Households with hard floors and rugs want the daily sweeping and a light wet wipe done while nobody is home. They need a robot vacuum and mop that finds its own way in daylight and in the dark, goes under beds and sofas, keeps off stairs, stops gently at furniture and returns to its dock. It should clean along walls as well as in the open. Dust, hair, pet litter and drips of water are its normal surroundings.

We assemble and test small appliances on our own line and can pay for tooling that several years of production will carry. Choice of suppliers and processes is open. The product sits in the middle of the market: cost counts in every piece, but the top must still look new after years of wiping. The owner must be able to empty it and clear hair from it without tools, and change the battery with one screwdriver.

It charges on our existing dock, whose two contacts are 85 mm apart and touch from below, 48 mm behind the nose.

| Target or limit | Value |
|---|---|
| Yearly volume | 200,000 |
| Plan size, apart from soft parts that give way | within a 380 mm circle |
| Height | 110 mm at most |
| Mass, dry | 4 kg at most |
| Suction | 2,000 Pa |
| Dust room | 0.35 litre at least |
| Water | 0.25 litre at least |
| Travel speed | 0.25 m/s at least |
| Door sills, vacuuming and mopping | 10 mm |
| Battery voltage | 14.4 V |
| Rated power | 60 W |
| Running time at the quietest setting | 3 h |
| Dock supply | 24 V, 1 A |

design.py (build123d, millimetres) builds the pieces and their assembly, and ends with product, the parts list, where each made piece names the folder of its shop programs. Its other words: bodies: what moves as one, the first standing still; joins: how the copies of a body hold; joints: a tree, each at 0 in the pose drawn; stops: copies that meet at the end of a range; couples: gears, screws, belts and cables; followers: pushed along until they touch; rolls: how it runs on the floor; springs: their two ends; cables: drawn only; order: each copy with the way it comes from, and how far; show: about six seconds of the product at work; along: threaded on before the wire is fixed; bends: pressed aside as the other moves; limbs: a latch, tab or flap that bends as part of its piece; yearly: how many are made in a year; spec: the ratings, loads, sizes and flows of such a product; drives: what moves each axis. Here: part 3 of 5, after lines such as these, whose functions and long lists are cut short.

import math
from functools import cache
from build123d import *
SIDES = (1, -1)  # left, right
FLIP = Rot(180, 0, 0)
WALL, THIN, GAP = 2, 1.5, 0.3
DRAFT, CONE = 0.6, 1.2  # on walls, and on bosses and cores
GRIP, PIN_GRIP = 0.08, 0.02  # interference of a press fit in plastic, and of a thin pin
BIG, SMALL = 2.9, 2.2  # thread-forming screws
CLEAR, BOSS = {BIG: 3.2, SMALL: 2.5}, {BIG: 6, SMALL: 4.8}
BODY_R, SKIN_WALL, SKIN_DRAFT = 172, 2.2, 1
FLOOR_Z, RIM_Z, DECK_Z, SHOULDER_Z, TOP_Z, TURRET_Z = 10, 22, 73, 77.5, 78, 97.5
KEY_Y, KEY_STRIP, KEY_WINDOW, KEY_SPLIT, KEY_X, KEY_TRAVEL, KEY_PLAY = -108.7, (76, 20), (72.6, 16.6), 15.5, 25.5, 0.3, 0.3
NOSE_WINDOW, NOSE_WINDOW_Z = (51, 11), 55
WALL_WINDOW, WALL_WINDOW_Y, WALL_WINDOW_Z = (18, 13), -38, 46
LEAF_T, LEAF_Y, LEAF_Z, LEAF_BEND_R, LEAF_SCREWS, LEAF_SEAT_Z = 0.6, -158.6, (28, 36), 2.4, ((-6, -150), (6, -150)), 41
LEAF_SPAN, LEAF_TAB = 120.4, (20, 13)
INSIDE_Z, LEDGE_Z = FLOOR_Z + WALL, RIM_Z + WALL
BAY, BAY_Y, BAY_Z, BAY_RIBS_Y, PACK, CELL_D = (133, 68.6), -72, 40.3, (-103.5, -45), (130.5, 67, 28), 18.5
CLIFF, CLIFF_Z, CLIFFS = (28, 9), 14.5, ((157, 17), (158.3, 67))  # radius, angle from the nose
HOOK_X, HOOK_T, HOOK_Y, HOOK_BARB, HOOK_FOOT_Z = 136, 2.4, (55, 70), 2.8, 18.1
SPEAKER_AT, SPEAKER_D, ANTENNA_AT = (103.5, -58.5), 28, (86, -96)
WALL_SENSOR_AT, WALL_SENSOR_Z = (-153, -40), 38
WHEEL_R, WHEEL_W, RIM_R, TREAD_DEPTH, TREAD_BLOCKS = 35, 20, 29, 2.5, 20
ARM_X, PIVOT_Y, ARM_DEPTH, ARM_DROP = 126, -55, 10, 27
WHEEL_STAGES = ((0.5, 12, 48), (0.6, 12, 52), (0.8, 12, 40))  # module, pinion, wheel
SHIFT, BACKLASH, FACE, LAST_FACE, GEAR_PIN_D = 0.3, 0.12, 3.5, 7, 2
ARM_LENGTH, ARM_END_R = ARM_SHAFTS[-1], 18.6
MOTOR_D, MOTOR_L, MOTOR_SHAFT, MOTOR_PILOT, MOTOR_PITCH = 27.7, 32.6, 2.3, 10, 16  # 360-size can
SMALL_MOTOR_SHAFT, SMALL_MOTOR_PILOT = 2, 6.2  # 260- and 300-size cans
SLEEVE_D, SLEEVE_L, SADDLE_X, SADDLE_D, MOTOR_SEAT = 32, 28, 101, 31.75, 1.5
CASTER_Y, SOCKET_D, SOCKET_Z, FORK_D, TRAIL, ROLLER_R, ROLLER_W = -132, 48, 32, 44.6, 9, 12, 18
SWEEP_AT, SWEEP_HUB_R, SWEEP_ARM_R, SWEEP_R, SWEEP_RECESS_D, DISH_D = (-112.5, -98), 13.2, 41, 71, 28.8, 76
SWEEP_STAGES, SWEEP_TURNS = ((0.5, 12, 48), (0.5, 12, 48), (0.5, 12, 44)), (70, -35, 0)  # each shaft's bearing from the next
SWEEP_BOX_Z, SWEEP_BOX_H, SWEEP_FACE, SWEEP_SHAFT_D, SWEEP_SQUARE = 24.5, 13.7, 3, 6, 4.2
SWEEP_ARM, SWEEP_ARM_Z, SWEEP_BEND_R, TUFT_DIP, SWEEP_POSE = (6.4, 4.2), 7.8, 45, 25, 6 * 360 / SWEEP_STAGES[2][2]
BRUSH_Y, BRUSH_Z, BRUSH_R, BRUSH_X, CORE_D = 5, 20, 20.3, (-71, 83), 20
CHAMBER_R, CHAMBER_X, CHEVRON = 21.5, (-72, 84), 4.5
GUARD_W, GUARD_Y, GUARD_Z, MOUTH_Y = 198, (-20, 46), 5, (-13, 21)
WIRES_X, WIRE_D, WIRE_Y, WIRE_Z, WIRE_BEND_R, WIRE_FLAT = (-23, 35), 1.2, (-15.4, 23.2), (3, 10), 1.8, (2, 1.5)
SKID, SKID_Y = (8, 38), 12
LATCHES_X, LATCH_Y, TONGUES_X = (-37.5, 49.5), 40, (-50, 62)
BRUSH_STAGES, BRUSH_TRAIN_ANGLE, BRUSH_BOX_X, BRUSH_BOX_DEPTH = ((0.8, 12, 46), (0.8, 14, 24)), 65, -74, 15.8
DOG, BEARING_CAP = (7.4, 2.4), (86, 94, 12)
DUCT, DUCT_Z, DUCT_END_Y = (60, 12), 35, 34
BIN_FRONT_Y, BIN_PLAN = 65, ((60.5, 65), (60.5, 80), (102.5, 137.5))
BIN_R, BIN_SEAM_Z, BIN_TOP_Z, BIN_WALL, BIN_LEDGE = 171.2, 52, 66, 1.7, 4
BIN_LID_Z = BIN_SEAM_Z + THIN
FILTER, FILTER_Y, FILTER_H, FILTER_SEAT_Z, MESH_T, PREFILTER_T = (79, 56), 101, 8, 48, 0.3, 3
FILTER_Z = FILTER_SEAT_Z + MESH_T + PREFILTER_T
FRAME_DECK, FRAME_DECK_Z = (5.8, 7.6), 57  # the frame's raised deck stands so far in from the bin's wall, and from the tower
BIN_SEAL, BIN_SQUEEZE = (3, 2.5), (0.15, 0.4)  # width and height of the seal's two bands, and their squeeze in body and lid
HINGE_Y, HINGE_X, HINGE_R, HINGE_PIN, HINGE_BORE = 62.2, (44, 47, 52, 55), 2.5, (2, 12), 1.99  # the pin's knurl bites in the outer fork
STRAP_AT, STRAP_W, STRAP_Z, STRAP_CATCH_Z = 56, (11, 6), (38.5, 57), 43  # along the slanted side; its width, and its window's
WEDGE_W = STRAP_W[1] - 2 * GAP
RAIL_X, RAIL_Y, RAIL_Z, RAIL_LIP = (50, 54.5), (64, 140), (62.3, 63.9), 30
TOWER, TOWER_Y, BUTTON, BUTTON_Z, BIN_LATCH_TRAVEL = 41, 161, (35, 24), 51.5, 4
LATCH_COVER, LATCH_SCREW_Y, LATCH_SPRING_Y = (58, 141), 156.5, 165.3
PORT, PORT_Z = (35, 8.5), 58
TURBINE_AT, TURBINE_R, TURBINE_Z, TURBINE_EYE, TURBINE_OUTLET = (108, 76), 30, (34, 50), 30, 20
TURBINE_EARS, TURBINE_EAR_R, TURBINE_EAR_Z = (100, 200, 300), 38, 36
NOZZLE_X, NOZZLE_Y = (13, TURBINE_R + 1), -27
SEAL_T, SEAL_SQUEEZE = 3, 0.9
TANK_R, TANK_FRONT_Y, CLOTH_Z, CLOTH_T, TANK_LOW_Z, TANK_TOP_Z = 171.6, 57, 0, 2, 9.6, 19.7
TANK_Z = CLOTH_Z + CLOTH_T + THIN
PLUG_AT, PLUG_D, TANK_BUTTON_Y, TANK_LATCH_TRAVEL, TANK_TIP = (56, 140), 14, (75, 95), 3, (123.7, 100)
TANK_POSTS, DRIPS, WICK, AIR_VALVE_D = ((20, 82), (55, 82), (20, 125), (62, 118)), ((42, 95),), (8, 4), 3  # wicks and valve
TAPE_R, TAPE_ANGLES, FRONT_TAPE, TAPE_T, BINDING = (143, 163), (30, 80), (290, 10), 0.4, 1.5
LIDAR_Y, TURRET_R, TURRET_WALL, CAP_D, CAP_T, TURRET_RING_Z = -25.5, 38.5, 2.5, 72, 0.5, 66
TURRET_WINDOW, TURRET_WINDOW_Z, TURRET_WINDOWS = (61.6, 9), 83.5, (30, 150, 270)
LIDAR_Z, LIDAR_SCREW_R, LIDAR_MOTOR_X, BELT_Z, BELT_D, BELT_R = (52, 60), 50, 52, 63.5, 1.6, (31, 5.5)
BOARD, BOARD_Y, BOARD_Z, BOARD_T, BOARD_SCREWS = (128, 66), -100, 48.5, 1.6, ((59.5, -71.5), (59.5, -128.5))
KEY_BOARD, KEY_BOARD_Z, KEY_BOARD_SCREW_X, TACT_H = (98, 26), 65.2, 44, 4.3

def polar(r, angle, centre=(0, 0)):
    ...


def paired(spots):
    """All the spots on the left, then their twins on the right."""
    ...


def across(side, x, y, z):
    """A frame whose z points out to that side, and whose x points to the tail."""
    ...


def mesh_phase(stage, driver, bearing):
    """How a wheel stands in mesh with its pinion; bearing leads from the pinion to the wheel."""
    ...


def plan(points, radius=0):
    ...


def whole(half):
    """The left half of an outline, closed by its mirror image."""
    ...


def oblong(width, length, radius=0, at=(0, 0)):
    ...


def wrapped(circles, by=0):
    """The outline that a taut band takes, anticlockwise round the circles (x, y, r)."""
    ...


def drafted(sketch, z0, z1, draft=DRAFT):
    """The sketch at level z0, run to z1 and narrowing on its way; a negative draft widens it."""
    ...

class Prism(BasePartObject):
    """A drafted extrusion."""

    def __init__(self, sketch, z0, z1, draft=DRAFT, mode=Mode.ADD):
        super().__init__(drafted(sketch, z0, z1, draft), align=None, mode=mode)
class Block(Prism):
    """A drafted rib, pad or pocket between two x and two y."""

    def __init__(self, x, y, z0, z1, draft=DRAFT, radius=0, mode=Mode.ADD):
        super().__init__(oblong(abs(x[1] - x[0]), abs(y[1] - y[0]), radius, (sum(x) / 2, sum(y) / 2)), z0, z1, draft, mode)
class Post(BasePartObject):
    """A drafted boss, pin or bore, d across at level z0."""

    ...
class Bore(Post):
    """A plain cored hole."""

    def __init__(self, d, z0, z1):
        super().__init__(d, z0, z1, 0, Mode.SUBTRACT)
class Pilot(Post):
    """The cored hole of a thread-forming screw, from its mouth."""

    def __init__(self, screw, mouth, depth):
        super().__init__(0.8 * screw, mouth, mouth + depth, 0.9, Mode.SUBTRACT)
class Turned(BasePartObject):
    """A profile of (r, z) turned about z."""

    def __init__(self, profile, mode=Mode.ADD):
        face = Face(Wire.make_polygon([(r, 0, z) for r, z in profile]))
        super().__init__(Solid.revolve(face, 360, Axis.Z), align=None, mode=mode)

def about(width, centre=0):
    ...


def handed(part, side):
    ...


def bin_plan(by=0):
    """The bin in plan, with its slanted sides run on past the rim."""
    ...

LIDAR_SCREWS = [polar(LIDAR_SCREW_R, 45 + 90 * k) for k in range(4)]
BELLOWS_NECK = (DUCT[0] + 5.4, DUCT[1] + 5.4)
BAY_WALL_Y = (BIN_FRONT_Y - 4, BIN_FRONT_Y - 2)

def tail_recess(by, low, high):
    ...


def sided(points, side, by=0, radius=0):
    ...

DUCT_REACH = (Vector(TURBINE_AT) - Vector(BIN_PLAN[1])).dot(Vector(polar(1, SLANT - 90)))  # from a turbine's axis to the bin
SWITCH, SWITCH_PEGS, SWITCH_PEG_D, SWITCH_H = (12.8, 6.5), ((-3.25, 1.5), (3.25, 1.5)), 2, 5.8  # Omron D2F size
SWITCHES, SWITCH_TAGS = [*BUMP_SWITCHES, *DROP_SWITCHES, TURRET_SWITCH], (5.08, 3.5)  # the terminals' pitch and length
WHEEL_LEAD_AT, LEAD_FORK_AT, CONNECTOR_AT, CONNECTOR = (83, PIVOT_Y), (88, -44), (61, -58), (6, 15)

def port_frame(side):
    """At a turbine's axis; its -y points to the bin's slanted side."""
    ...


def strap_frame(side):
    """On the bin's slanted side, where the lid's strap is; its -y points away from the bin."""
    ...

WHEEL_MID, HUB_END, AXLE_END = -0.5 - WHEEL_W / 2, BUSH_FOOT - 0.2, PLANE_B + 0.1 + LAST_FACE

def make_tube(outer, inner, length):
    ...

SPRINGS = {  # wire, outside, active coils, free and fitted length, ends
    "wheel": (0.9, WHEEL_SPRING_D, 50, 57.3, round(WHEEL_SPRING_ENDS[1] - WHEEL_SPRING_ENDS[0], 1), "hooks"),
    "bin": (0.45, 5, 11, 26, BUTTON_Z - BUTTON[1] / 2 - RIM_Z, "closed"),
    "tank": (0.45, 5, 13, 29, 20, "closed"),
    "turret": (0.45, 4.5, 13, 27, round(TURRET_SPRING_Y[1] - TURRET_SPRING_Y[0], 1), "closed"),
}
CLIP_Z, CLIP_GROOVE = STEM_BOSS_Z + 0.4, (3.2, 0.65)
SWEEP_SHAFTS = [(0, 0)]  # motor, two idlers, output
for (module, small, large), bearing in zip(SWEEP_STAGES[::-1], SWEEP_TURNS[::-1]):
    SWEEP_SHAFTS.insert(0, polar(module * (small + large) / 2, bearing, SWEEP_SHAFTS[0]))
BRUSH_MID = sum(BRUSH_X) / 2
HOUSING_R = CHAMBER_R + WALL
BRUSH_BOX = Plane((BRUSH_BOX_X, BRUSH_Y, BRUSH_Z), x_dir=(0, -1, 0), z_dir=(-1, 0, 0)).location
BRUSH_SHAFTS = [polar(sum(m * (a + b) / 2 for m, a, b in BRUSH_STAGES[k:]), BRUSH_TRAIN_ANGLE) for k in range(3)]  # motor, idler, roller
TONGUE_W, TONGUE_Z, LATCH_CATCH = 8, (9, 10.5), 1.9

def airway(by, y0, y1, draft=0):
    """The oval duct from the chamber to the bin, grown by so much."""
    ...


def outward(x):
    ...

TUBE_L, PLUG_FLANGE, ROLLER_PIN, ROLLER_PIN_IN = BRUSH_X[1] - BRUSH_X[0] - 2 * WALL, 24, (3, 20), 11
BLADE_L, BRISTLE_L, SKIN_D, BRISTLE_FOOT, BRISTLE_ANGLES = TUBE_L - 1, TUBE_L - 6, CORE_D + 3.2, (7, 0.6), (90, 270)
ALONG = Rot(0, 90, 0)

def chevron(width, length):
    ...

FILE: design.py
def roller_row(width, length):
    """A chevron that stands on the roller's tube, which lies along x; it is notched for the guard's wires."""
    with BuildPart() as row:
        Prism(chevron(width, length), CORE_D / 4, BRUSH_R + 1, 1.5)
        with Locations(ALONG):
            Post(2 * BRUSH_R, -TUBE_L, TUBE_L, 0, Mode.INTERSECT)
        for x in WIRES_X:
            Block(about(4.4, x - BRUSH_MID), about(30), BRUSH_R - 5, BRUSH_R + 1, -2, mode=Mode.SUBTRACT)
    return row.part


def make_bristle_row():
    with BuildPart() as row:
        Prism(chevron(BRISTLE_FOOT[0], BRISTLE_L), CORE_D / 4, BRUSH_R, 0)
        with Locations(ALONG):
            Post(CORE_D + 2 * BRISTLE_FOOT[1], -TUBE_L, TUBE_L, 0, Mode.INTERSECT)
        add(roller_row(4, BRISTLE_L - 1))
        with Locations(ALONG):
            Bore(CORE_D, -TUBE_L, TUBE_L)
    return row.part


def bristle_rows():
    return [Rot(angle, 0, 0) * make_bristle_row() for angle in BRISTLE_ANGLES]


def make_roller_blade():
    """Both blades on one skin, which is moulded round the tube and in a ridge over each bristle row's foot."""
    with BuildPart() as blades:
        with Locations(Rot(0, 0, 0), Rot(180, 0, 0)):
            add(roller_row(2.2, BLADE_L - 1))
        with Locations(*(Rot(angle, 0, 0) for angle in BRISTLE_ANGLES)):
            Prism(chevron(BRISTLE_FOOT[0] + 0.6, BRISTLE_L + 2), CORE_D / 4, SKIN_D / 2 + 0.6)
        with Locations(ALONG):
            Post(SKIN_D, *about(BLADE_L), 0)
            Bore(CORE_D, -TUBE_L, TUBE_L)
        add(bristle_rows(), mode=Mode.SUBTRACT)
    return blades.part


def make_bearing_cap():
    start, end, size = BEARING_CAP
    with BuildPart() as cap:
        Block(about(size), about(size), 0, end - start, radius=1.5)
        Turned([(3, 0), (size / 2 - 1.5, 0), (size / 2 - 1.7, 6), (3.2, 6)], mode=Mode.SUBTRACT)
        Bore(ROLLER_PIN[0] + 0.15, 0, end - start - 1.4)
    return cap.part


def guard_body(inset=0):
    (front, back), low = GUARD_Y, GUARD_Z + inset
    with BuildPart() as body:
        with BuildSketch(Plane.YZ):
            add(plan([(front - 1, low + 3.9), (front + 8, low), (back - 14, low), (back + 1, low + 4.2), (back + 1, INSIDE_Z + inset), (front - 1, INSIDE_Z + inset)]))
        extrude(amount=GUARD_W, both=True)
        with BuildSketch(Plane.XZ):
            add(plan(whole([(GUARD_W / 2 - 4, low), (GUARD_W / 2 + 1, low + 3.5), (GUARD_W / 2 + 1, INSIDE_Z + inset + 1)])))
        extrude(amount=GUARD_W, both=True, mode=Mode.INTERSECT)
        Block(about(GUARD_W - 2 * inset), (front + 2 * inset, back - inset), INSIDE_Z + inset, 0, radius=3.5 - inset, mode=Mode.INTERSECT)
    return body.part


def guard_pockets():
    """Moulded into the guard from below: the latches' pockets and the tongues' catches."""
    return [*(drafted(oblong(21, 9, 1, (x, LATCH_Y)), GUARD_Z, FLOOR_Z) for x in LATCHES_X),
            *(drafted(oblong(TONGUE_W + 0.6, 7, 0, (x, GUARD_Y[0] + 1.3)), GUARD_Z, TONGUE_Z[1] + 0.05) for x in TONGUES_X)]


LATCH_PEG, LATCH_LEGS, LATCH_TOP = (-7.5, 3, 6), (-4.3, 1.8), 24  # the peg's place toward the centre and its size; the spring's outer faces and top


def make_brush_guard():
    with BuildPart() as guard:
        add(guard_body())
        add(guard_body(1.6), mode=Mode.SUBTRACT)
        with BuildPart():
            # Ribs that close the chamber, the bearing cap's seat, and hoods over the pockets
            Block((CHAMBER_X[0] - 1.8, CHAMBER_X[1] + 1.8), (GUARD_Y[0] + 2, BRUSH_Y + HOUSING_R), GUARD_Z, INSIDE_Z)
            Block(CHAMBER_X, (GUARD_Y[0] + 3.2, BRUSH_Y + CHAMBER_R), GUARD_Z, INSIDE_Z, -DRAFT, mode=Mode.SUBTRACT)
            for x in LATCHES_X:
                Block(about(24, x), (LATCH_Y - 6, GUARD_Y[1]), GUARD_Z, INSIDE_Z - 0.2)
            with Locations(*((x, y) for x in WIRES_X for y in WIRE_Y)):
                Post(3.8, GUARD_Z, WIRE_Z[1])
            add(guard_body(0.8), mode=Mode.INTERSECT)
        Block(about(WALL, sum(BEARING_CAP[:2]) / 2), about(10, BRUSH_Y), GUARD_Z + 1, BRUSH_Z - BEARING_CAP[2] / 2 - 0.05)
        # Once the guard is swung shut, this lug behind the housing keeps it on the tongues
        Block(about(20, BRUSH_MID), (BRUSH_Y + HOUSING_R - 1, BRUSH_Y + HOUSING_R + 1.6), GUARD_Z + 1, INSIDE_Z - 0.2)
        Block(about(19.6, BRUSH_MID), (BRUSH_Y + HOUSING_R + 0.3, BRUSH_Y + HOUSING_R + 1.5), INSIDE_Z - 0.2, INSIDE_Z + THIN, 3)
        # At each end of the mouth, a seam and a skid
        for x in BRUSH_X:
            out = outward(x)
            with BuildPart(mode=Mode.SUBTRACT):
                Block((x + out, x + out * 2.2), (GUARD_Y[0] + 3, GUARD_Y[1] + 1), GUARD_Z - 1, INSIDE_Z, 0)
                add(guard_body(0.4), mode=Mode.SUBTRACT)
            with BuildSketch(mode=Mode.PRIVATE) as skid:
                add(oblong(2 * SKID[0], SKID[1], 6, (x + out * 2.6, SKID_Y)))
                add(oblong(20, 60, 0, (x + out * 12.6, SKID_Y)), mode=Mode.INTERSECT)
            Prism(skid.sketch, GUARD_Z + 0.1, GUARD_Z - 1.3, 30)
        Block(BRUSH_X, MOUTH_Y, GUARD_Z - 1, INSIDE_Z, 0, mode=Mode.SUBTRACT)
        add(guard_pockets(), mode=Mode.SUBTRACT)
        for x in TONGUES_X:
            Block(about(TONGUE_W + 0.4, x), (GUARD_Y[0] + 1.2, GUARD_Y[0] + 4.7), TONGUE_Z[1], INSIDE_Z, 0, mode=Mode.SUBTRACT)
        for x in LATCHES_X:
            Block((x + outward(x) * (LATCH_LEGS[0] - 0.2), x + outward(x) * 3), about(7, LATCH_Y), FLOOR_Z, INSIDE_Z, 0, mode=Mode.SUBTRACT)
            Block(about(LATCH_PEG[1] - GRIP, x + outward(x) * LATCH_PEG[0]), about(LATCH_PEG[2] - GRIP, LATCH_Y), FLOOR_Z, INSIDE_Z, 0, mode=Mode.SUBTRACT)
        with Locations(*((x, y) for x in WIRES_X for y in WIRE_Y)):
            Bore(WIRE_D + 0.1, GUARD_Z - 1, WIRE_Z[1])
    return guard.part


def make_guard_latch():
    """A hairpin spring on a peg: the thumb slides its tab 2 aside with 3 N, and the barb lets go of the housing. The spring is"""
    (peg, size, width), (fixed, free) = LATCH_PEG, LATCH_LEGS
    a, b, catch = peg - size / 2, peg + size / 2, INSIDE_Z + WALL + 0.05
    r, foot = (free - fixed) / 2, FLOOR_Z - THIN
    with BuildPart() as latch:
        with BuildSketch():
            with Locations((fixed + r, LATCH_TOP - r)):
                Circle(r)
                Circle(r - THIN, mode=Mode.SUBTRACT)
                Rectangle(3 * r, 2 * r, align=(Align.CENTER, Align.MIN), mode=Mode.INTERSECT)
            add(plan([(a, foot), (fixed + THIN, foot), (fixed + THIN, LATCH_TOP - r), (fixed, LATCH_TOP - r), (fixed, FLOOR_Z), (b, FLOOR_Z), (b, INSIDE_Z - 0.2), (b + 0.15, INSIDE_Z - 0.2),
                      (b - 0.3, INSIDE_Z + 0.8), (a + 0.3, INSIDE_Z + 0.8), (a - 0.15, INSIDE_Z - 0.2), (a, INSIDE_Z - 0.2)]))
            add(plan([(-1.8, foot - 1.8), (free, foot - 1.8), (free, catch), (free + 0.9, catch), (free + 0.9, catch + 0.4), (free, catch + 2.4), (free, LATCH_TOP - r),
                      (free - THIN, LATCH_TOP - r), (free - THIN, foot - 0.3), (-1.8, foot - 0.3)]))
        extrude(amount=width / 2, both=True)
    return latch.part


def bent_wire(high):
    (front, back), low = WIRE_Y, WIRE_Z[0]
    with BuildPart() as wire:
        with BuildLine(Plane.YZ):
            FilletPolyline((front, high), (front, low), (back, low), (back, high), radius=WIRE_BEND_R)
        with BuildSketch(Plane((0, front, high))):
            Circle(WIRE_D / 2)
        sweep()
    return wire.part


def make_guard_wire():
    """A U whose ends are pinched flat over the guard's bosses."""
    with BuildPart() as wire:
        add(bent_wire(WIRE_Z[1]))
        for y in WIRE_Y:
            Block(about(WIRE_FLAT[0]), about(math.pi * WIRE_D ** 2 / 4 / WIRE_FLAT[0], y), WIRE_Z[1], WIRE_Z[1] + WIRE_FLAT[1], 0)
    return wire.part


LIP_PROFILE = ((7, 0), (2.5, 0), (0, -4.6), (0.9, -5), (3.2, -1), (7, -1))


def make_guard_lip():
    with BuildPart() as lip:
        with BuildSketch(Plane.YZ):
            add(plan(LIP_PROFILE))
        extrude(amount=(BRUSH_X[1] - BRUSH_X[0]) / 2, both=True)
    return lip.part


BELLOWS_PITCH, BELLOWS_DEPTH = 5.6, 4.5
BELLOWS_FOLDS = ((DUCT_END_Y - 4.5, 0), *((DUCT_END_Y + 1 + k * BELLOWS_PITCH / 2, k % 2 * BELLOWS_DEPTH) for k in range(9)), (BIN_FRONT_Y - 0.8, 0))
BELLOWS_LIP = (2, 0.8)  # length, and width at the root; the bin folds it back


def bellows_body(by):
    with BuildPart() as body:
        for y, fold in BELLOWS_FOLDS:
            with BuildSketch(Plane.XZ.offset(-y)):
                add(oblong(DUCT[0] + 2 * (by + fold), DUCT[1] + 2 * (by + fold), DUCT[0], (0, DUCT_Z)))
        loft(ruled=True)
    return body.part


def bellows_flare(by):
    return airway(by, BELLOWS_FOLDS[-1][0], BELLOWS_FOLDS[-1][0] + BELLOWS_LIP[0], -40)


def make_bellows():
    """Stretched over the head's duct; two flanges hold it in the bay's wall, and a flared lip seals on the bin"""
    neck = (BELLOWS_NECK[0] - DUCT[0]) / 2
    with BuildPart() as bellows:
        add(bellows_body(neck))
        add([airway(neck + 2, BAY_WALL_Y[0] - 2, BAY_WALL_Y[0]), airway(neck + 2, BAY_WALL_Y[1], BELLOWS_FOLDS[-1][0])])
        add(bellows_flare(THIN - 0.1 + BELLOWS_LIP[1]))
        add([bellows_body(THIN - 0.1), bellows_flare(THIN - 0.1)], mode=Mode.SUBTRACT)
    return bellows.part

# ---------------------------------------------------------------- bin

def bin_outline(by=0, rear=None):
    with BuildSketch() as sketch:
        add(plan(bin_plan(by)))
        Circle(BIN_R + (by if rear is None else rear), mode=Mode.INTERSECT)
    return sketch.sketch


def tower(by, z0, z1, draft=DRAFT):
    """The latch's tower in the bin's tail, grown by so much from its inside."""
    return drafted(oblong(TOWER + 2 * by, 30, 0, (0, TOWER_Y - by + 15)), z0, z1, draft)


BUTTON_TOP, BUTTON_LOW = BUTTON_Z + BUTTON[1] / 2, BUTTON_Z - BUTTON[1] / 2


def latch_room():
    with BuildPart() as room:
        add(tower(0, RIM_Z - 1, BUTTON_TOP, 0.5))
        Post(2 * (BIN_R - 1.9), RIM_Z - 1, BUTTON_TOP, 0.5, Mode.INTERSECT)
        Block(about(BUTTON[0] + 1.2), (TOWER_Y + 2, 200), RIM_Z - 1, BUTTON_TOP, 0.5)
    return room.part


def knuckle(x0, x1, clear, *circles):
    """Part of the lid's hinge between two x: a band round the pin and further circles (y, z, r), which is clear of the bin between two z."""
    with BuildPart() as lug:
        with BuildSketch(Plane.YZ.offset(x0)):
            add(wrapped([(HINGE_Y, BIN_SEAM_Z, HINGE_R), *circles]))
        extrude(amount=x1 - x0)
        with BuildPart(mode=Mode.INTERSECT):
            for end in (STRAP_Z[0], BIN_TOP_Z):
                Block((x0, x1), about(30, HINGE_Y), BIN_SEAM_Z, end)
        Block(about(200), (BIN_FRONT_Y - GAP, FILTER_Y), *clear, 0, mode=Mode.SUBTRACT)
    return lug.part


def beside_bin(side, profile, width):
    """A profile of (outward, z) on the bin's slanted side, so wide at its foot and narrowing upward."""
    with BuildPart() as feature:
        with BuildSketch(Plane.YZ):
            add(plan([(-v, z) for v, z in profile]))
        extrude(amount=width, both=True)
        Block(about(width), about(20), min(z for _, z in profile), BIN_TOP_Z, mode=Mode.INTERSECT)
    return strap_frame(side) * feature.part


def make_bin_body():
    with BuildPart() as body:
        Prism(bin_outline(), BIN_SEAM_Z, LEDGE_Z)
        Prism(bin_outline(-BIN_LEDGE - 0.1, -0.6), LEDGE_Z, RIM_Z, 0)
        Prism(bin_outline(-BIN_WALL), BIN_SEAM_Z, LEDGE_Z + BIN_WALL, mode=Mode.SUBTRACT)
        Prism(bin_outline(-BIN_LEDGE - BIN_WALL, -BIN_WALL - 0.8), LEDGE_Z + BIN_WALL, RIM_Z + BIN_WALL, 0, Mode.SUBTRACT)
        with BuildPart():
            add(tower(BIN_WALL, RIM_Z, BIN_TOP_Z, 0.5))
            Turned([(0, RIM_Z), (BIN_R - 0.9, RIM_Z), (BIN_R - 0.9, BIN_SEAM_Z), (BIN_R, BIN_SEAM_Z), (BIN_R - 0.2, BIN_TOP_Z), (0, BIN_TOP_Z)], mode=Mode.INTERSECT)
        with Locations((0, LATCH_SCREW_Y)):
            Post(8.6, RIM_Z, RIM_Z + 3, 0)
            Post(BOSS[SMALL] + 2, RIM_Z, RIM_Z + 10)
            Bore(6.3, RIM_Z, RIM_Z + 1.2)
            Pilot(SMALL, RIM_Z + 1.2, 6.5)
        add([latch_room(), airway(0, BIN_FRONT_Y - 1, BIN_FRONT_Y + 3)], mode=Mode.SUBTRACT)
        with Locations((0, FILTER_Y)):
            Turned([(1.6, RIM_Z), (4.5, RIM_Z), (4.1, RIM_Z + 0.4), (1.8, RIM_Z + 0.4)], mode=Mode.SUBTRACT)  # the dimple round the gate
        # The hinge's forks, and the wedges that the lid's straps snap over
        for side in SIDES:
            add([knuckle(side * x0, side * x1, (BIN_SEAM_Z, BIN_TOP_Z), (BIN_FRONT_Y + 0.7, BIN_SEAM_Z - 4, 0.5), (BIN_FRONT_Y + 0.3, BIN_SEAM_Z - 0.8, 0.5)) for x0, x1 in (HINGE_X[:2], HINGE_X[2:])])
            with Locations(across(side, 0, HINGE_Y, BIN_SEAM_Z)):
                Bore(HINGE_BORE, HINGE_X[0], HINGE_X[-1])
            add(beside_bin(side, [(-1, BIN_SEAM_Z), (0.05, BIN_SEAM_Z), (1, STRAP_CATCH_Z + 0.5), (1, STRAP_CATCH_Z), (-1, STRAP_CATCH_Z)], WEDGE_W))
        Block(about(12.6), (LATCH_SPRING_Y - 0.2, BIN_R - 2.2), BUTTON_TOP, BIN_TOP_Z, 0, mode=Mode.SUBTRACT)
    return body.part


def bin_mouth(inset, round_tower):
    """The bin's outline set in by so much, and led round the tower."""
    with BuildSketch() as sketch:
        add(bin_outline(-inset))
        add(oblong(TOWER + 2 * round_tower, 40, 0, (0, TOWER_Y - round_tower + 20)), mode=Mode.SUBTRACT)
    return sketch.sketch


def make_filter_frame():
    low, under = FILTER_SEAT_Z - THIN, FRAME_DECK_Z - THIN
    with BuildPart() as frame:
        Prism(bin_mouth(3.2, 5), BIN_SEAM_Z, BIN_LID_Z, 0)
        # The deck rises into the lid and gives room to the dust
        Prism(bin_mouth(*FRAME_DECK), BIN_LID_Z, FRAME_DECK_Z)
        Prism(bin_mouth(*(inset + THIN for inset in FRAME_DECK)), BIN_SEAM_Z, under, mode=Mode.SUBTRACT)
        # The grip by which it is pulled out of the open lid
        Block(about(30), about(1.6, FILTER_Y + FILTER[1] / 2 + 15), under, low - 2)
        with Locations((0, FILTER_Y)):
            Block(about(FILTER[0] + 2.7), about(FILTER[1] + 2.7), under, low, radius=3)
            Block(about(FILTER[0] - 0.5), about(FILTER[1] - 0.5), FRAME_DECK_Z, low + THIN, radius=1.5, mode=Mode.SUBTRACT)
            with GridLocations(25, 26, 3, 2):
                Block(about(22), about(23), low, low + THIN, 0, 2, Mode.SUBTRACT)
    return frame.part


def make_filter_sheet(thickness):
    with BuildPart() as sheet:
        Block(about(FILTER[0] - 0.7), about(FILTER[1] - 0.7), 0, thickness, 0, 1.5)
    return sheet.part


def make_filter_mesh():
    return make_filter_sheet(MESH_T)


def make_prefilter():
    return make_filter_sheet(PREFILTER_T)


def ports(reach=4):
    return [port_frame(side) * drafted(oblong(PORT[0], 2 * reach, 0, (0, -DUCT_REACH)), BIN_LID_Z - 1, PORT_Z + PORT[1] / 2) for side in SIDES]


def make_bin_seal():
    """Moulded round the filter's frame: a web between the two rims, a band that seals in the body, and a tighter one that holds it in the lid"""
    (width, high), (lower, inset) = BIN_SEAL, (BIN_WALL - squeeze for squeeze in BIN_SQUEEZE)
    with BuildPart() as seal:
        Prism(bin_mouth(0, BIN_WALL - 0.25), BIN_SEAM_Z, BIN_LID_Z, 0)
        Prism(bin_mouth(lower, BIN_WALL - 0.4), BIN_SEAM_Z, BIN_SEAM_Z - high, 7)
        Prism(bin_mouth(inset, inset + BIN_WALL + 0.2), BIN_LID_Z, BIN_LID_Z + high, 7)
        add([port & drafted(oblong(400, 400), BIN_LID_Z, BIN_TOP_Z, 0) for port in ports(5)], mode=Mode.SUBTRACT)
        for z, way in ((BIN_SEAM_Z, -1), (BIN_LID_Z, 1)):
            Prism(bin_mouth(inset + width, inset + width + 1.8), z, z + way * high, -2, Mode.SUBTRACT)
        Prism(bin_mouth(3.2, 5), BIN_SEAM_Z, BIN_LID_Z, 0, Mode.SUBTRACT)
    return seal.part


def rail_groove(side, by=0):
    """In the lid's top, with a flared mouth."""
    (inner, outer), mouth = (x + way * 0.3 for x, way in zip(RAIL_X, (-1, 1))), BIN_FRONT_Y - 1
    outline = [(inner - 2, mouth), (outer + 2, mouth), (outer, mouth + 5), (outer, RAIL_Y[1] + 1), (inner, RAIL_Y[1] + 1), (inner, mouth + 5)]
    return drafted(sided(outline, side, by), RAIL_Z[0] - 0.2 - by, BIN_TOP_Z + 1, -DRAFT)


def rail_lip(side):
    """Over the front of a groove; it lies on the rail's foot."""
    under, edge = RAIL_Z[1] + 0.1, RAIL_X[1] - THIN - 0.3
    with BuildPart() as lip:
        with BuildSketch(Plane.YZ):
            add(plan([(BIN_FRONT_Y + 4, under + 1.2), (BIN_FRONT_Y + 8, under + 0.25), (BIN_FRONT_Y + 4 + RAIL_LIP, under), (BIN_FRONT_Y + 4 + RAIL_LIP, BIN_TOP_Z), (BIN_FRONT_Y + 4, BIN_TOP_Z)]))
        extrude(amount=side * edge)
        Block(about(2 * RAIL_X[0] - 2), about(400), 0, TOP_Z, 0, mode=Mode.SUBTRACT)
    return lip.part


STRAP_INSIDE = [(1.3, STRAP_Z[0]), (0.45, STRAP_Z[0] + 1.5), (0.25, BIN_LID_Z)]  # (outward, z) up a strap's inner face


def strap_window(side):
    return strap_frame(side) * drafted(oblong(STRAP_W[1], 8, 0, (0, -3.5)), STRAP_CATCH_Z - 0.1, BIN_TOP_Z, -DRAFT)


def make_bin_lid():
    low, top = STRAP_Z
    with BuildPart() as lid:
        Prism(bin_outline(), BIN_LID_Z, BIN_TOP_Z)
        with BuildPart(mode=Mode.SUBTRACT):
            Prism(bin_outline(-BIN_WALL), BIN_LID_Z, BIN_TOP_Z - BIN_WALL)
            add([tower(2 * BIN_WALL + 0.2, BIN_LID_Z, BIN_TOP_Z, -DRAFT), *(rail_groove(side, THIN) for side in SIDES)], mode=Mode.SUBTRACT)
        add([tower(BIN_WALL, BIN_LID_Z, BIN_TOP_Z, -DRAFT), *ports(), *(rail_groove(side) for side in SIDES)], mode=Mode.SUBTRACT)
        # Lips for the rails, the hinge's knuckles, and straps with a finger lip
        for side in SIDES:
            add(rail_lip(side))
            add(knuckle(side * (HINGE_X[1] + 0.2), side * (HINGE_X[2] - 0.2), (low, BIN_LID_Z), (BIN_FRONT_Y + 0.3, BIN_LID_Z + 0.6, 0.5), (BIN_FRONT_Y + 0.7, BIN_LID_Z + 4, 0.5)))
            with Locations(across(side, 0, HINGE_Y, BIN_SEAM_Z)):
                Bore(HINGE_PIN[0] + 0.2, HINGE_X[0], HINGE_X[-1])
            add(beside_bin(side, [(-0.8, top), (1.6, top), (1.9, low + 2), (3.6, low + 1.5), (3.6, low), *STRAP_INSIDE, (-0.8, BIN_LID_Z)], STRAP_W[0]) - strap_window(side))
        # Ribs that keep the filter down
        with Locations(*paired([(20, FILTER_Y - FILTER[1] / 2 + 1), (20, FILTER_Y + FILTER[1] / 2 - 1)])):
            Block(about(THIN), about(6), BIN_TOP_Z - 1, FILTER_Z + FILTER_H)
    return lid.part


FLAP, FLAP_HINGE_Z = (66, 19.5, 0.5), 42.5


def make_bin_flap():
    with BuildPart() as flap:
        Block(about(FLAP[0]), (4.5 - FLAP[1], 4.5), 0, FLAP[2], 0, 3)
    return flap.part


def make_bin_latch():
    """The scoop that a finger pushes down, with the hook that catches behind the top shell's rim."""
    middle = LATCH_SPRING_Y
    with BuildPart() as latch:
        with Locations(Plane.XZ.location * Pos(0, BUTTON_Z)):
            for end in (TOWER_Y + 0.7, BODY_R + 1):
                Block(about(BUTTON[0]), about(BUTTON[1]), -middle, -end, radius=4)
            Block(about(TOWER - 1), about(BUTTON[1] - 6), -middle, -middle - 2.2, 0)
            Block(about(BUTTON[0] - 4), about(BUTTON[1] - 4), -BODY_R - 1, -TOWER_Y - 2.3, 1, 2.5, Mode.SUBTRACT)
        Post(2 * BODY_R + 0.6, BUTTON_LOW - 5, BUTTON_TOP + 5, 0, Mode.INTERSECT)
        with BuildSketch(Plane.YZ):
            add(plan([(middle, BUTTON_TOP - 1), (BIN_R - 2.5, BUTTON_TOP - 1), (BIN_R - 2.5, BIN_TOP_Z + 2.8), (BIN_R - 3.1, BIN_TOP_Z + 2.8), (middle, BIN_TOP_Z)]))
        extrude(amount=6, both=True)
        with Locations((0, middle)):
            Post(3.8, BUTTON_LOW + 1, BUTTON_LOW - 3, 0)
    return latch.part


def make_latch_cover():
    width, front = LATCH_COVER
    with BuildPart() as cover:
        Block(about(width), (front, 190), RIM_Z, RIM_Z - WALL, 25, 5)
        with BuildPart():
            Block(about(BUTTON[0] + 0.6), (TOWER_Y, 190), RIM_Z, BUTTON_LOW - BIN_LATCH_TRAVEL)
            Post(2 * (BIN_R - 2.3), RIM_Z, BUTTON_LOW, -DRAFT, Mode.SUBTRACT)
        Post(2 * (BIN_R - 0.1), RIM_Z - WALL, BUTTON_LOW, mode=Mode.INTERSECT)
        with Locations((0, LATCH_SPRING_Y)):
            Post(3.8, RIM_Z, RIM_Z + 5)
        with Locations((0, LATCH_SCREW_Y)):
            Post(6.1, RIM_Z, RIM_Z + 1.2, 0)
            Bore(4.5, RIM_Z - WALL, RIM_Z - 0.1)
            Bore(CLEAR[SMALL], RIM_Z - WALL, LEDGE_Z)
    return cover.part


# ---------------------------------------------------------------- turbine ducts

DUCT_MOUTH = DUCT_REACH - SEAL_T + SEAL_SQUEEZE
SEAL = (PORT[0] + 7, PORT[1] + 7)


def duct_plan(by, end):
    with BuildSketch() as sketch:
        with BuildLine():
            nose = CenterArc((0, 0), PORT[0] / 2 + by, 1, 178)
            Polyline(nose @ 0, (PORT[0] / 2 + by + 0.6, -end), (-PORT[0] / 2 - by - 0.6, -end), nose @ 1)
        make_face()
    return sketch.sketch


def duct_bore(end=DUCT_MOUTH):
    with BuildPart() as bore:
        Prism(duct_plan(-0.6, end), PORT_Z - PORT[1], PORT_Z + PORT[1], 0)
        with Locations(Plane.XZ.location * Pos(0, PORT_Z)):
            Block(about(60), about(PORT[1]), DUCT_MOUTH, -PORT[0], mode=Mode.INTERSECT)
    return bore.part


def make_turbine_duct():
    with BuildPart() as duct:
        for way in SIDES:
            Prism(duct_plan(1.1, DUCT_MOUTH - 0.5), PORT_Z, PORT_Z + way * (PORT[1] / 2 + 1.4))
            Block(about(SEAL[0]), (-DUCT_MOUTH, THIN - DUCT_MOUTH), PORT_Z, PORT_Z + way * SEAL[1] / 2)
        Post(TURBINE_EYE + 3.4, PORT_Z - PORT[1] / 2, TURBINE_Z[1])
        add(duct_bore(), mode=Mode.SUBTRACT)
        Bore(TURBINE_EYE + 0.2, TURBINE_Z[1], PORT_Z)
        Post(TURBINE_EYE + 0.9, TURBINE_Z[1], TURBINE_Z[1] + 1.2, 20, Mode.SUBTRACT)
    return duct.part


def make_duct_seal():
    with BuildPart() as seal:
        Block(about(SEAL[0]), about(SEAL[1]), 0, SEAL_T, 0, 1)
        Block(about(PORT[0]), about(PORT[1]), 0, SEAL_T, 0, 1, Mode.SUBTRACT)
    return seal.part


# ---------------------------------------------------------------- water tank

def crescent(inset=0):
    with BuildSketch() as sketch:
        Circle(TANK_R - inset)
        add(oblong(400, 200, 0, (0, TANK_FRONT_Y + inset + 100)), mode=Mode.INTERSECT)
    return sketch.sketch


@cache
def tank_body(inset=0):
    """Low under the chassis's wings, high under the bin and at the tips, with a dent for the latch's cover."""
    with BuildPart() as body:
        add(tail_recess(-0.7 - inset, TANK_LOW_Z - inset, RIM_Z - inset))
        Block(about(380), about(380), 0, TANK_LOW_Z - inset, 0)
        Prism(crescent(inset), TANK_Z - inset, TANK_TOP_Z - inset, mode=Mode.INTERSECT)
        Block(about(LATCH_COVER[0] + 2 * inset), (LATCH_COVER[1] - inset, 190), TANK_TOP_Z - 2 - inset, RIM_Z, -30, 3 + inset, Mode.SUBTRACT)
    return body.part


TANK_BUTTON_Z, TANK_SPRING_Y, TANK_BLADE_Y = (TANK_Z + 0.15, 15.6), 82, (86.1, 88.1)
CATCH_X = HOOK_X - HOOK_T / 2 - HOOK_BARB - 0.5  # the inner side of the room that the chassis's hook needs


def tank_notches():
    """Open to the tank's rim: the ways for the buttons and for the hooks."""
    return [*(drafted(oblong(34, TANK_BUTTON_Y[1] - TANK_BUTTON_Y[0] + 0.6, 0, (side * 156, sum(TANK_BUTTON_Y) / 2)), TANK_Z - 1, TANK_BUTTON_Z[1] + 0.2) for side in SIDES),
            *(drafted(oblong(10, 10, 0, (side * (CATCH_X + 4.8), TANK_FRONT_Y - 2)), TANK_Z - 1, TANK_TOP_Z - THIN) for side in SIDES)]


def make_tank_top():
    wall_x, wall_y = TANK_TIP
    with BuildPart() as tank:
        add(tank_body())
        add([tank_body(THIN), *tank_notches()], mode=Mode.SUBTRACT)
        with BuildPart():
            # Walls that keep the tips dry, the buttons' guides and stops, and posts
            for side in SIDES:
                Block((side * (wall_x - 2.6), side * wall_x), (TANK_FRONT_Y, wall_y + WALL), TANK_TOP_Z, TANK_Z)
                Block((side * (wall_x - 1), side * 150), (wall_y, wall_y + WALL), TANK_TOP_Z, TANK_Z)
                Block((side * (wall_x - 1), side * (CATCH_X - 2.6 - TANK_LATCH_TRAVEL)), about(WALL, HOOK_Y[1] + 2), TANK_TOP_Z, TANK_Z)
                Block((side * (wall_x - 1), side * 145), about(THIN, HOOK_Y[1] + 5.1), TANK_TOP_Z, TANK_Z)
                Block((side * 141.5, side * 150), about(THIN, HOOK_Y[1] + 0.7), TANK_TOP_Z, TANK_Z)
                Block((side * (wall_x - 1), side * 146), (HOOK_Y[1] + 1, HOOK_Y[1] + 5), TANK_TOP_Z, TANK_BUTTON_Z[1] + 0.2)
                for y, end in ((TANK_SPRING_Y - 3.4, 135), (TANK_BLADE_Y[0] - 0.7, 140), (TANK_BLADE_Y[1] + 0.7, 138.5)):
                    Block((side * (wall_x - 1), side * end), about(1.4, y), TANK_TOP_Z, TANK_Z)
                Block((side * (wall_x - 1), side * 135), about(1.4, TANK_SPRING_Y), TANK_TOP_Z, TANK_Z + 5.3)
            with Locations(*paired(TANK_POSTS)):
                Post(3.4, TANK_TOP_Z, TANK_Z)
            with Locations(*paired(DRIPS)):
                Post(3.4, TANK_TOP_Z, TANK_Z - THIN + WICK[1])
            with Locations(PLUG_AT):
                Post(PLUG_D + 3, TANK_TOP_Z, TANK_TOP_Z - 3, 0)
            add(tank_body(0.7), mode=Mode.INTERSECT)
        with Locations(PLUG_AT):
            Bore(PLUG_D, TANK_TOP_Z - 3, TANK_TOP_Z)
        for side in SIDES:
            # The skin flares up where the hook's foot goes in, and a pad on each wing bears under the chassis
            for lift, width, mode in ((THIN - 0.1, 7, Mode.ADD), (0, 4.2, Mode.SUBTRACT)):
                with BuildSketch(Plane.YZ.offset(side * (HOOK_X + HOOK_T / 2))):
                    front, under = TANK_FRONT_Y + 0.2 - (not lift), TANK_TOP_Z - THIN
                    add(plan([(front, under), (TANK_FRONT_Y + 4 + 2 * lift, under), (front, under + lift + (TANK_FRONT_Y + 4 - front) * 0.55)]))
                extrude(amount=side * width, mode=mode)
            Block(about(14, side * 100), (TANK_FRONT_Y + 0.4, TANK_FRONT_Y + 6), TANK_LOW_Z, FLOOR_Z - 0.1, 60)
            Block((side * CATCH_X, side * (HOOK_X + HOOK_T / 2 + 0.5)), (TANK_FRONT_Y - 1, HOOK_Y[1]), TANK_TOP_Z - THIN, RIM_Z, 0, mode=Mode.SUBTRACT)
            Block(about(7, side * 129), about(7, 94.5), TANK_TOP_Z - THIN, TANK_TOP_Z, 0, 1, Mode.SUBTRACT)
    return tank.part


def make_tank_base():
    with BuildPart() as base:
        Prism(crescent(), TANK_Z - THIN, TANK_Z, 0)
        with BuildPart():
            Prism(crescent(THIN + 0.15), TANK_Z, TANK_Z + 1, 0)
            Prism(crescent(THIN + 1.15), TANK_Z, TANK_Z + 1, 0, Mode.SUBTRACT)
            Block(about(230), about(400), TANK_Z, TANK_Z + 1, 0, mode=Mode.INTERSECT)
        # Seats of the wicks
        with Locations(*paired(DRIPS)):
            Post(WICK[0] + 2.4, TANK_Z, TANK_Z - THIN + WICK[1] - 1, 0)
            Bore(WICK[0] - 0.6, 0, TANK_TOP_Z)
    return base.part


def make_wick():
    """A felt plug that lies on the cloth. It gives water only while the cloth sucks, and a soaked cloth doesn't"""
    with BuildPart() as wick:
        Post(WICK[0], 0, WICK[1], 0)
    return wick.part


TAPE_PLACES = [Rot(0, 0, 0), Rot(0, 0, 180 - sum(TAPE_ANGLES))]


def make_hook_tape():
    """An arc under the tank, whose hooks lie in the cloth's loops"""
    with BuildPart() as tape:
        with BuildSketch() as arc:
            Circle(TAPE_R[1])
            Circle(TAPE_R[0], mode=Mode.SUBTRACT)
            add(plan([(0, 0), *(polar(2 * TAPE_R[1], angle) for angle in TAPE_ANGLES)]), mode=Mode.INTERSECT)
            fillet(arc.vertices(), 3)
        extrude(amount=TAPE_T)
    return tape.part


def make_front_hook_tape():
    """A straight strip behind the binding of the cloth's front edge, which a sill would otherwise fold back"""
    front = TANK_FRONT_Y + 0.5 + BINDING + 0.5
    with BuildPart() as tape:
        Block(about(FRONT_TAPE[0]), (front, front + FRONT_TAPE[1]), 0, TAPE_T, 0, 3)
    return tape.part


def make_tank_button(side):
    (front, back), (low, high), hook_end = TANK_BUTTON_Y, TANK_BUTTON_Z, HOOK_Y[1]
    finger = CATCH_X - 2.6
    with BuildPart() as button:
        with BuildSketch(mode=Mode.PRIVATE) as outline:
            Circle(TANK_R - THIN - 0.1)
            Circle(TANK_R - THIN - 2.1, mode=Mode.SUBTRACT)
            add(plan([(finger, hook_end - 8), (CATCH_X + 1, hook_end - 8), (CATCH_X + 2.9, hook_end - 5.4), (CATCH_X + 2.9, hook_end - 4.2), (CATCH_X, hook_end - 4.2), (CATCH_X, hook_end + 1.6),
                      (153.5, hook_end + 1.6), (152, hook_end + 4.2), (finger, hook_end + 4.2)]))
            add(oblong(3.6, 7, 0, (TANK_TIP[0] + SPRINGS["tank"][4] + 1.8, TANK_SPRING_Y)))
            add(plan([(TANK_TIP[0] + TANK_LATCH_TRAVEL + GAP, TANK_BLADE_Y[0]), (145, TANK_BLADE_Y[0]), (144, TANK_BLADE_Y[1]), (TANK_TIP[0] + TANK_LATCH_TRAVEL + GAP, TANK_BLADE_Y[1])]))  # the blade that guides it
            add(plan([(finger, 50), (140, 50), (140, hook_end + 1.6), (170, hook_end + 1.6), (170, back + 2.5), (TANK_TIP[0], back + 2.5), (TANK_TIP[0], front), (finger, front)]), mode=Mode.INTERSECT)
        Prism(outline.sketch, low, high)
        with BuildSketch(mode=Mode.PRIVATE) as pad:
            Circle(TANK_R + 0.3)
            Circle(TANK_R - THIN - 1, mode=Mode.SUBTRACT)
            add(oblong(60, back - front, 0, (150, (front + back) / 2)), mode=Mode.INTERSECT)
        Prism(pad.sketch, low, high)
        # Grip grooves
        with Locations(*(Rot(0, 0, 27 + 0.95 * k) * Pos(TANK_R + 0.3, 0) for k in range(7))):
            Block(about(1), about(1.2), low + 1, high + 1, -DRAFT, mode=Mode.SUBTRACT)
    return handed(button.part, side)


def make_left_tank_button():
    return make_tank_button(1)


def make_right_tank_button():
    return make_tank_button(-1)


def make_tank_plug():
    with BuildPart() as plug:
        Prism(oblong(42, 20, 20), 0, 1.4, 0)
        Turned([(PLUG_D / 2 - 2, 0), (PLUG_D / 2 + 0.35, 0), (PLUG_D / 2 + 0.35, -3), (PLUG_D / 2 + 0.6, -3.3), (PLUG_D / 2 - 0.4, -4.5), (PLUG_D / 2 - 1.8, -4.5)])
        Bore(AIR_VALVE_D - 0.2, 0, 1.4)
    return plug.part


def cloth_outline(inset):
    with BuildSketch() as sketch:
        add(crescent(inset))
        fillet(sketch.vertices(), 4.5 - inset)
    return sketch.sketch


def make_mop_cloth():
    """Microfibre, with a looped back that holds on the hook tapes."""
    with BuildPart() as cloth:
        Prism(cloth_outline(0.5 + BINDING), 0, CLOTH_T, 0)
    return cloth.part


def make_cloth_binding():
    with BuildPart() as binding:
        Prism(cloth_outline(0.5), 0, CLOTH_T, 0)
        Prism(cloth_outline(0.5 + BINDING), 0, CLOTH_T, 0, Mode.SUBTRACT)
    return binding.part


# ---------------------------------------------------------------- boards

def make_main_board():
    with BuildPart() as board:
        Block(about(BOARD[0]), about(BOARD[1]), 0, BOARD_T, 0, 2)
        with Locations(*paired([(x, y - BOARD_Y) for x, y in BOARD_SCREWS])):
            Bore(2.7, 0, BOARD_T)
    return board.part


def make_key_board():
    with BuildPart() as board:
        Block(about(KEY_BOARD[0]), about(KEY_BOARD[1]), 0, BOARD_T, 0, 2)
        with Locations(*paired([(KEY_BOARD_SCREW_X, 0)])):
            Bore(2.7, 0, BOARD_T)
    return board.part


# ---------------------------------------------------------------- bought parts

def make_screw(d, length, head=None):
    """A cross-head screw: thread-forming, or with the ISO 7045 head (diameter, height) that is given."""
    across_head, high = head or (1.9 * d, 0.83 * d)
    tip = [(0.38 * d, -length), (d / 2, 0.12 * d - length)] if head else [(0.1 * d, -length), (d / 2, 0.8 * d - length)]
    with BuildPart() as screw:
        Turned([(0, -length), *tip, (d / 2, 0), (across_head / 2, 0), (across_head / 2, 0.5 * high), (0.32 * across_head, high), (0, high)])
        with PolarLocations(0, 2, 0, 180):
            Block(about(d), about(0.25 * d), high, 0.45 * high, 0, mode=Mode.SUBTRACT)
    return screw.part


def make_dowel(d, length):
    with BuildPart() as pin:
        Post(d, 0, length, 0)
        chamfer(pin.edges().filter_by(GeomType.CIRCLE), 0.1 * d)
    return pin.part


def make_clip():
    with BuildPart() as clip:
        add(make_tube(7, CLIP_GROOVE[0], 0.6))
        Prism(plan([(-1.3, 0), (1.3, 0), (1.3, 1.2), (2.4, 4), (-2.4, 4), (-1.3, 1.2)]), 0, 0.6, 0, Mode.SUBTRACT)
    return clip.part


def make_motor(d, length, pitch, thread, encoder=False):
    """A brushed motor's can, with its face on z = 0."""
    with BuildPart() as motor:
        Post(d, 0, -length, 0)
        chamfer(motor.edges().filter_by(GeomType.CIRCLE), 0.6)
        Post(MOTOR_PILOT if d == MOTOR_D else SMALL_MOTOR_PILOT, 0, THIN, 0)
        with Locations((0, pitch / 2), (0, -pitch / 2)):
            Bore(thread, 0, -3.5)
        with Locations(*paired([(d / 2 - 4, 0)])):
            Block(about(0.6), about(2.4), -length, -length - 2, 0)
        if encoder:
            Post(d - 3, -length - 2, -length - 3.2, 0)
            Block(about(3), (8.5, 10.5), -length - 3.2, -length - 6.5, 0)
        Bore((MOTOR_SHAFT if d == MOTOR_D else SMALL_MOTOR_SHAFT) + 0.04, THIN, -length - 4)
    return motor.part


def make_motor_shaft(length, out, encoder=False):
    with BuildPart() as shaft:
        Post(MOTOR_SHAFT if length == MOTOR_L else SMALL_MOTOR_SHAFT, out, -length - 4 * encoder, 0)
        if encoder:
            Post(15, -length - 4, -length - 6.5, 0)
    return shaft.part


LIDAR_MOTOR = (24.4, 12.3, 17)  # diameter, length, screw pitch
LIDAR_SEAT_Z = TURRET_RING_Z - 2.6


def make_lidar_pulley():
    low, r = BELT_Z - LIDAR_Z[1] + WALL, BELT_R[1]
    with BuildPart() as shaft:
        add(make_motor_shaft(LIDAR_MOTOR[1], low))
        Post(2 * r + 0.8, low - 1.6, low + 1.6, 0)
        with Locations((0, 0, low)):
            Torus(r, BELT_D / 2, mode=Mode.SUBTRACT)
    return shaft.part


def make_lidar_base():
    low, top = LIDAR_Z
    with BuildPart() as base:
        Post(72, low, top, 0)
        Prism(wrapped([(0, 0, 24), (LIDAR_MOTOR_X, 0, 13)]), top - WALL, top, 0)
        with PolarLocations(0, 4, 45):
            Block((30, LIDAR_SCREW_R), about(7.6), top - 3, top, 0)
        with Locations(*LIDAR_SCREWS):
            Post(7.6, top - 3, TURRET_RING_Z, 0)
            Bore(5, low, LIDAR_SEAT_Z)
            Bore(CLEAR[SMALL], low, TURRET_RING_Z)
        Bore(30.1, low + WALL, top)
        with Locations((LIDAR_MOTOR_X, 0)):
            Bore(2 * BELT_R[1] + 1.2, low, top)
            with Locations((0, LIDAR_MOTOR[2] / 2), (0, -LIDAR_MOTOR[2] / 2)):
                Bore(2.2, low, top)
    return base.part


def make_lidar_rotor():
    low, top = LIDAR_Z
    with BuildPart() as rotor:
        Turned([(0, low + WALL + 0.1), (15, low + WALL + 0.1), (15, top + 0.6), (BELT_R[0] + 0.4, top + 0.6), (BELT_R[0] + 0.4, TURRET_RING_Z), (33, TURRET_RING_Z + 2), (33, TURRET_Z - 6), (31, TURRET_Z - 4), (0, TURRET_Z - 4)])
        with Locations((0, 0, BELT_Z)):
            Torus(BELT_R[0], BELT_D / 2, mode=Mode.SUBTRACT)
        # The laser's and the camera's apertures
        with Locations(*(Plane.XZ.location * Pos(x, TURRET_WINDOW_Z) for x in (-13, 13))):
            Bore(8, 24, 40)
    return rotor.part


def make_lidar_belt():
    with BuildPart() as belt:
        path = wrapped([(0, 0, BELT_R[0]), (LIDAR_MOTOR_X, 0, BELT_R[1])]).wire()
        with BuildSketch(Plane(path @ 0, z_dir=path % 0)):
            Circle(BELT_D / 2)
        sweep(path=path)
    return belt.part


def make_turbine(side):
    """A blower with its motor and driver below; left and right are wound opposite ways."""
    low, top = TURBINE_Z
    with BuildPart() as turbine:
        with PolarLocations(0, 1, TURBINE_EARS[0]), Locations(*(Rot(0, 0, angle - TURBINE_EARS[0]) for angle in TURBINE_EARS)):
            Prism(wrapped([(24, 0, 6), (TURBINE_EAR_R, 0, 4)]), TURBINE_EAR_Z, TURBINE_EAR_Z + 2.5, 0)
            with Locations((TURBINE_EAR_R, 0)):
                Bore(CLEAR[BIG], low, top)
        with Locations(Rot(0, 0, TURBINE_OUTLET)):
            for inset, mode in ((0, Mode.ADD), (THIN, Mode.SUBTRACT)):
                with Locations((1, 2)):
                    Post(2 * (TURBINE_R - inset), low + inset, top - inset, 0, mode)
                Block((NOZZLE_X[0] + inset, NOZZLE_X[1] - inset), (NOZZLE_Y - inset, 2), low + inset, top - inset, 0, mode=mode)
        Post(TURBINE_EYE, top, top + 3.4, 0)
        Bore(TURBINE_EYE - 3, top - THIN, top + 4)
        Post(32, low, low - 7.5, 0)
        Post(17, low, low - 16, 0)
        Bore(3.04, low + THIN, low - 14)
    return handed(turbine.part, side)


def make_impeller(side):
    low, top = TURBINE_Z[0] + 2.5, TURBINE_Z[1] - 2.5
    with BuildPart() as impeller:
        Turned([(0, low - 16), (1.5, low - 16), (1.5, low), (24, low), (24, low + 1), (5, low + 1), (2, low + 6), (0, low + 6)])
        Turned([(13, top - 1), (24, top - 1), (24, top), (13, top)])
        with PolarLocations(17.5, 9), Locations(Rot(0, 0, 55)):
            Block(about(15), about(1), low + 1, top - 1, 0)
    return handed(impeller.part, side)


def make_battery():
    """Eight 18650 cells, staggered and wrapped."""
    width, length, high = PACK
    with BuildPart() as pack:
        with Locations(*(Plane.XZ.location * Pos((k - 3.5) * (width - CELL_D) / 7, high / 2 + (-1) ** k * (high - CELL_D) / 2) for k in range(8))):
            Post(CELL_D, -length / 2, length / 2, 0)
        Block(about(width - CELL_D), about(length), 3, high - 3, 0)
    return pack.part


def make_connector():
    """A socket that clips into the bay's ceiling, with the battery's plug in it."""
    width, length = CONNECTOR
    with BuildPart() as connector:
        Block(about(width), about(length - 4), -8, 7, 0)
        Block(about(width + 1.5), about(length + 1), -THIN, 0, 0)
        with BuildSketch(Plane.YZ):
            add(plan([(length / 2 - 0.8, 0), (length / 2, 0), (length / 2, WALL + 0.1), (length / 2 + 0.6, WALL + 0.1), (length / 2, 7), (length / 2 - 0.8, 7)]))
            mirror(about=Plane.YZ)
        extrude(amount=2, both=True)
    return connector.part


def make_filter():
    with BuildPart() as pack:
        Block(about(FILTER[0]), about(FILTER[1]), 0, FILTER_H, 0, 1.5)
        for z, way, count in ((0, 1, 14), (FILTER_H, -1, 15)):
            with BuildSketch(Plane.XZ):
                with GridLocations(5, 0, count, 1):
                    add(plan([(-2, z), (2, z), (0, z + way * (FILTER_H - 1))]))
            extrude(amount=FILTER[1] / 2 - 2, both=True, mode=Mode.SUBTRACT)
    return pack.part


def make_switch():
    with BuildPart() as switch:
        Block(about(SWITCH[0]), about(SWITCH[1]), *about(SWITCH_H), 0)
        with Locations(*SWITCH_PEGS):
            Bore(SWITCH_PEG_D, *about(SWITCH_H))
        with GridLocations(SWITCH_TAGS[0], 0, 3, 1):
            Block(about(0.5), (SWITCH[1] / 2, SWITCH[1] / 2 + SWITCH_TAGS[1]), *about(1.2), 0)
    return switch.part


def make_switch_lever():
    with BuildPart() as lever:
        Prism(plan([(-5.8, -3.25), (-5.8, -3.95), (7, -8.2), (7, -7.9), (-5.5, -3.75), (-5.5, -3.25)]), -2, 2, 0)
    return lever.part


def make_tact_switch():
    with BuildPart() as switch:
        Block(about(6), about(6), 0, TACT_H - 1, 0)
        Bore(3.5, 1, TACT_H)
    return switch.part


def make_tact_plunger():
    with BuildPart() as plunger:
        Post(3.4, 1 + KEY_TRAVEL, TACT_H, 0)
    return plunger.part


def make_cliff_sensor():
    with BuildPart() as sensor:
        Block(about(CLIFF[0] - 2.7), about(CLIFF[1] - 2.7), RIM_Z - 2.6, RIM_Z - 0.05, 0, 2.7)
        with Locations(*paired([(6, 0)])):
            Post(5, RIM_Z - 2.6, RIM_Z - 3.9, 20)
    return sensor.part

def make_dock_receiver():
    x, y = LEAF_SCREWS[1]
    with BuildPart() as receiver:
        Block(about(LEAF_TAB[0]), (-5.6, 4), 0, BOARD_T, 0)
        Block(about(36), (-5.6, -4), BOARD_T, NOSE_WINDOW_Z - LEAF_SEAT_Z + 3, 0)
        with Locations(*(Plane.XZ.location * Pos(u, NOSE_WINDOW_Z - LEAF_SEAT_Z - 1) for u in (-13, 0, 13))):
            Post(5, 5.6, 8, 12)
        with Locations(*paired([(x, 0)])):
            Bore(CLEAR[SMALL], 0, BOARD_T)
    return receiver.part


def make_wall_sensor():
    middle = WALL_WINDOW_Y - WALL_SENSOR_AT[1]
    with BuildPart() as sensor:
        Block((-5.5, 3), about(14, middle), 0, BOARD_T, 0)
        Block((-5.5, -2.6), about(14, middle), BOARD_T, WALL_WINDOW_Z - WALL_SENSOR_Z + 4, 0)
        Bore(CLEAR[SMALL], 0, BOARD_T)
    return sensor.part


def make_air_valve():
    """A duckbill: shut until the cloth's suction is more than the water's head."""
    with BuildPart() as valve:
        Turned([(0, 0.5), (2.5, 0.5), (2.5, 0), (AIR_VALVE_D / 2, 0), (AIR_VALVE_D / 2, -2.5), (0.5, -5), (0, -5)])
        Bore(1.6, 0.5, -2.5)
    return valve.part


def make_antenna():
    with BuildPart() as antenna:
        Block(about(22), about(10), 0, 0.4, 0, 1)
    return antenna.part


def make_speaker():
    with BuildPart() as speaker:
        Turned([(0, -1.5), (7, -1.5), (11, 0), (SPEAKER_D / 2, 0), (SPEAKER_D / 2, 3.5), (SPEAKER_D / 2 - 1.5, 3.5), (4, 1.5), (0, 2.2)])
    return speaker.part


# ---------------------------------------------------------------- places

HERE = Location()
ARMS = [across(side, side * ARM_X, PIVOT_Y, WHEEL_R) for side in SIDES]
WHEEL_MOTORS = [arm * Pos(0, 0, -MOTOR_SEAT) for arm in ARMS]
HUBS = [arm * Pos(ARM_LENGTH, 0, WHEEL_MID) for arm in ARMS]
CASTER, SWEEP, SWEEP_BOX, LIDAR = Pos(0, CASTER_Y), Pos(*SWEEP_AT), Pos(*SWEEP_AT, SWEEP_BOX_Z), Pos(0, LIDAR_Y)
ROLLER = Pos(BRUSH_MID, BRUSH_Y, BRUSH_Z)
TURBINES = [Pos(*spot) for spot in paired([TURBINE_AT])]
KEYS = [Pos(0, KEY_Y), Pos(KEY_X, KEY_Y), Pos(-KEY_X, KEY_Y) * Rot(0, 0, 180)]
SWEEP_MOTOR = SWEEP_BOX * Pos(*SWEEP_SHAFTS[0], SWEEP_BOX_H + THIN) * Rot(0, 0, SWEEP_TURNS[0]) * FLIP
BRUSH_MOTOR = BRUSH_BOX * Pos(*BRUSH_SHAFTS[0]) * Rot(0, 0, BRUSH_TRAIN_ANGLE)
LIDAR_DRIVE = LIDAR * Pos(LIDAR_MOTOR_X, 0, LIDAR_Z[1] - WALL)
FLAP_Y = BIN_FRONT_Y + BIN_WALL + (BIN_SEAM_Z - FLAP_HINGE_Z) * math.tan(math.radians(DRAFT))


def phases(stages, bearings):
    """How each shaft of a train stands, from the motor on."""
    turns = [0]
    for stage, bearing in zip(stages, bearings):
        turns.append(mesh_phase(stage, turns[-1], bearing))
    return [Rot(0, 0, turn) for turn in turns]


WHEEL_PHASES = phases(WHEEL_STAGES, (0, 0, 0))
SWEEP_PHASES = phases(SWEEP_STAGES, [turn + 180 for turn in SWEEP_TURNS])
BRUSH_PHASES = phases(BRUSH_STAGES, 2 * [BRUSH_TRAIN_ANGLE + 180])

if __name__ == "__main__":
    big_screw, small_screw, long_screw = make_screw(BIG, 9.5), make_screw(SMALL, 6.5), make_screw(SMALL, 9.5)
    motor_screw, fine_screw = make_screw(2.5, 4, (5, 2.1)), make_screw(2, 4, (4, 1.6))
    pin_14, pin_16, switch, lever = make_dowel(GEAR_PIN_D, 14), make_dowel(GEAR_PIN_D, 16), make_switch(), make_switch_lever()
    copies = lambda piece, places: [place * piece for place in places]
    brush_pose = SWEEP * SWEEP_PHASES[3] * Rot(0, 0, SWEEP_POSE)
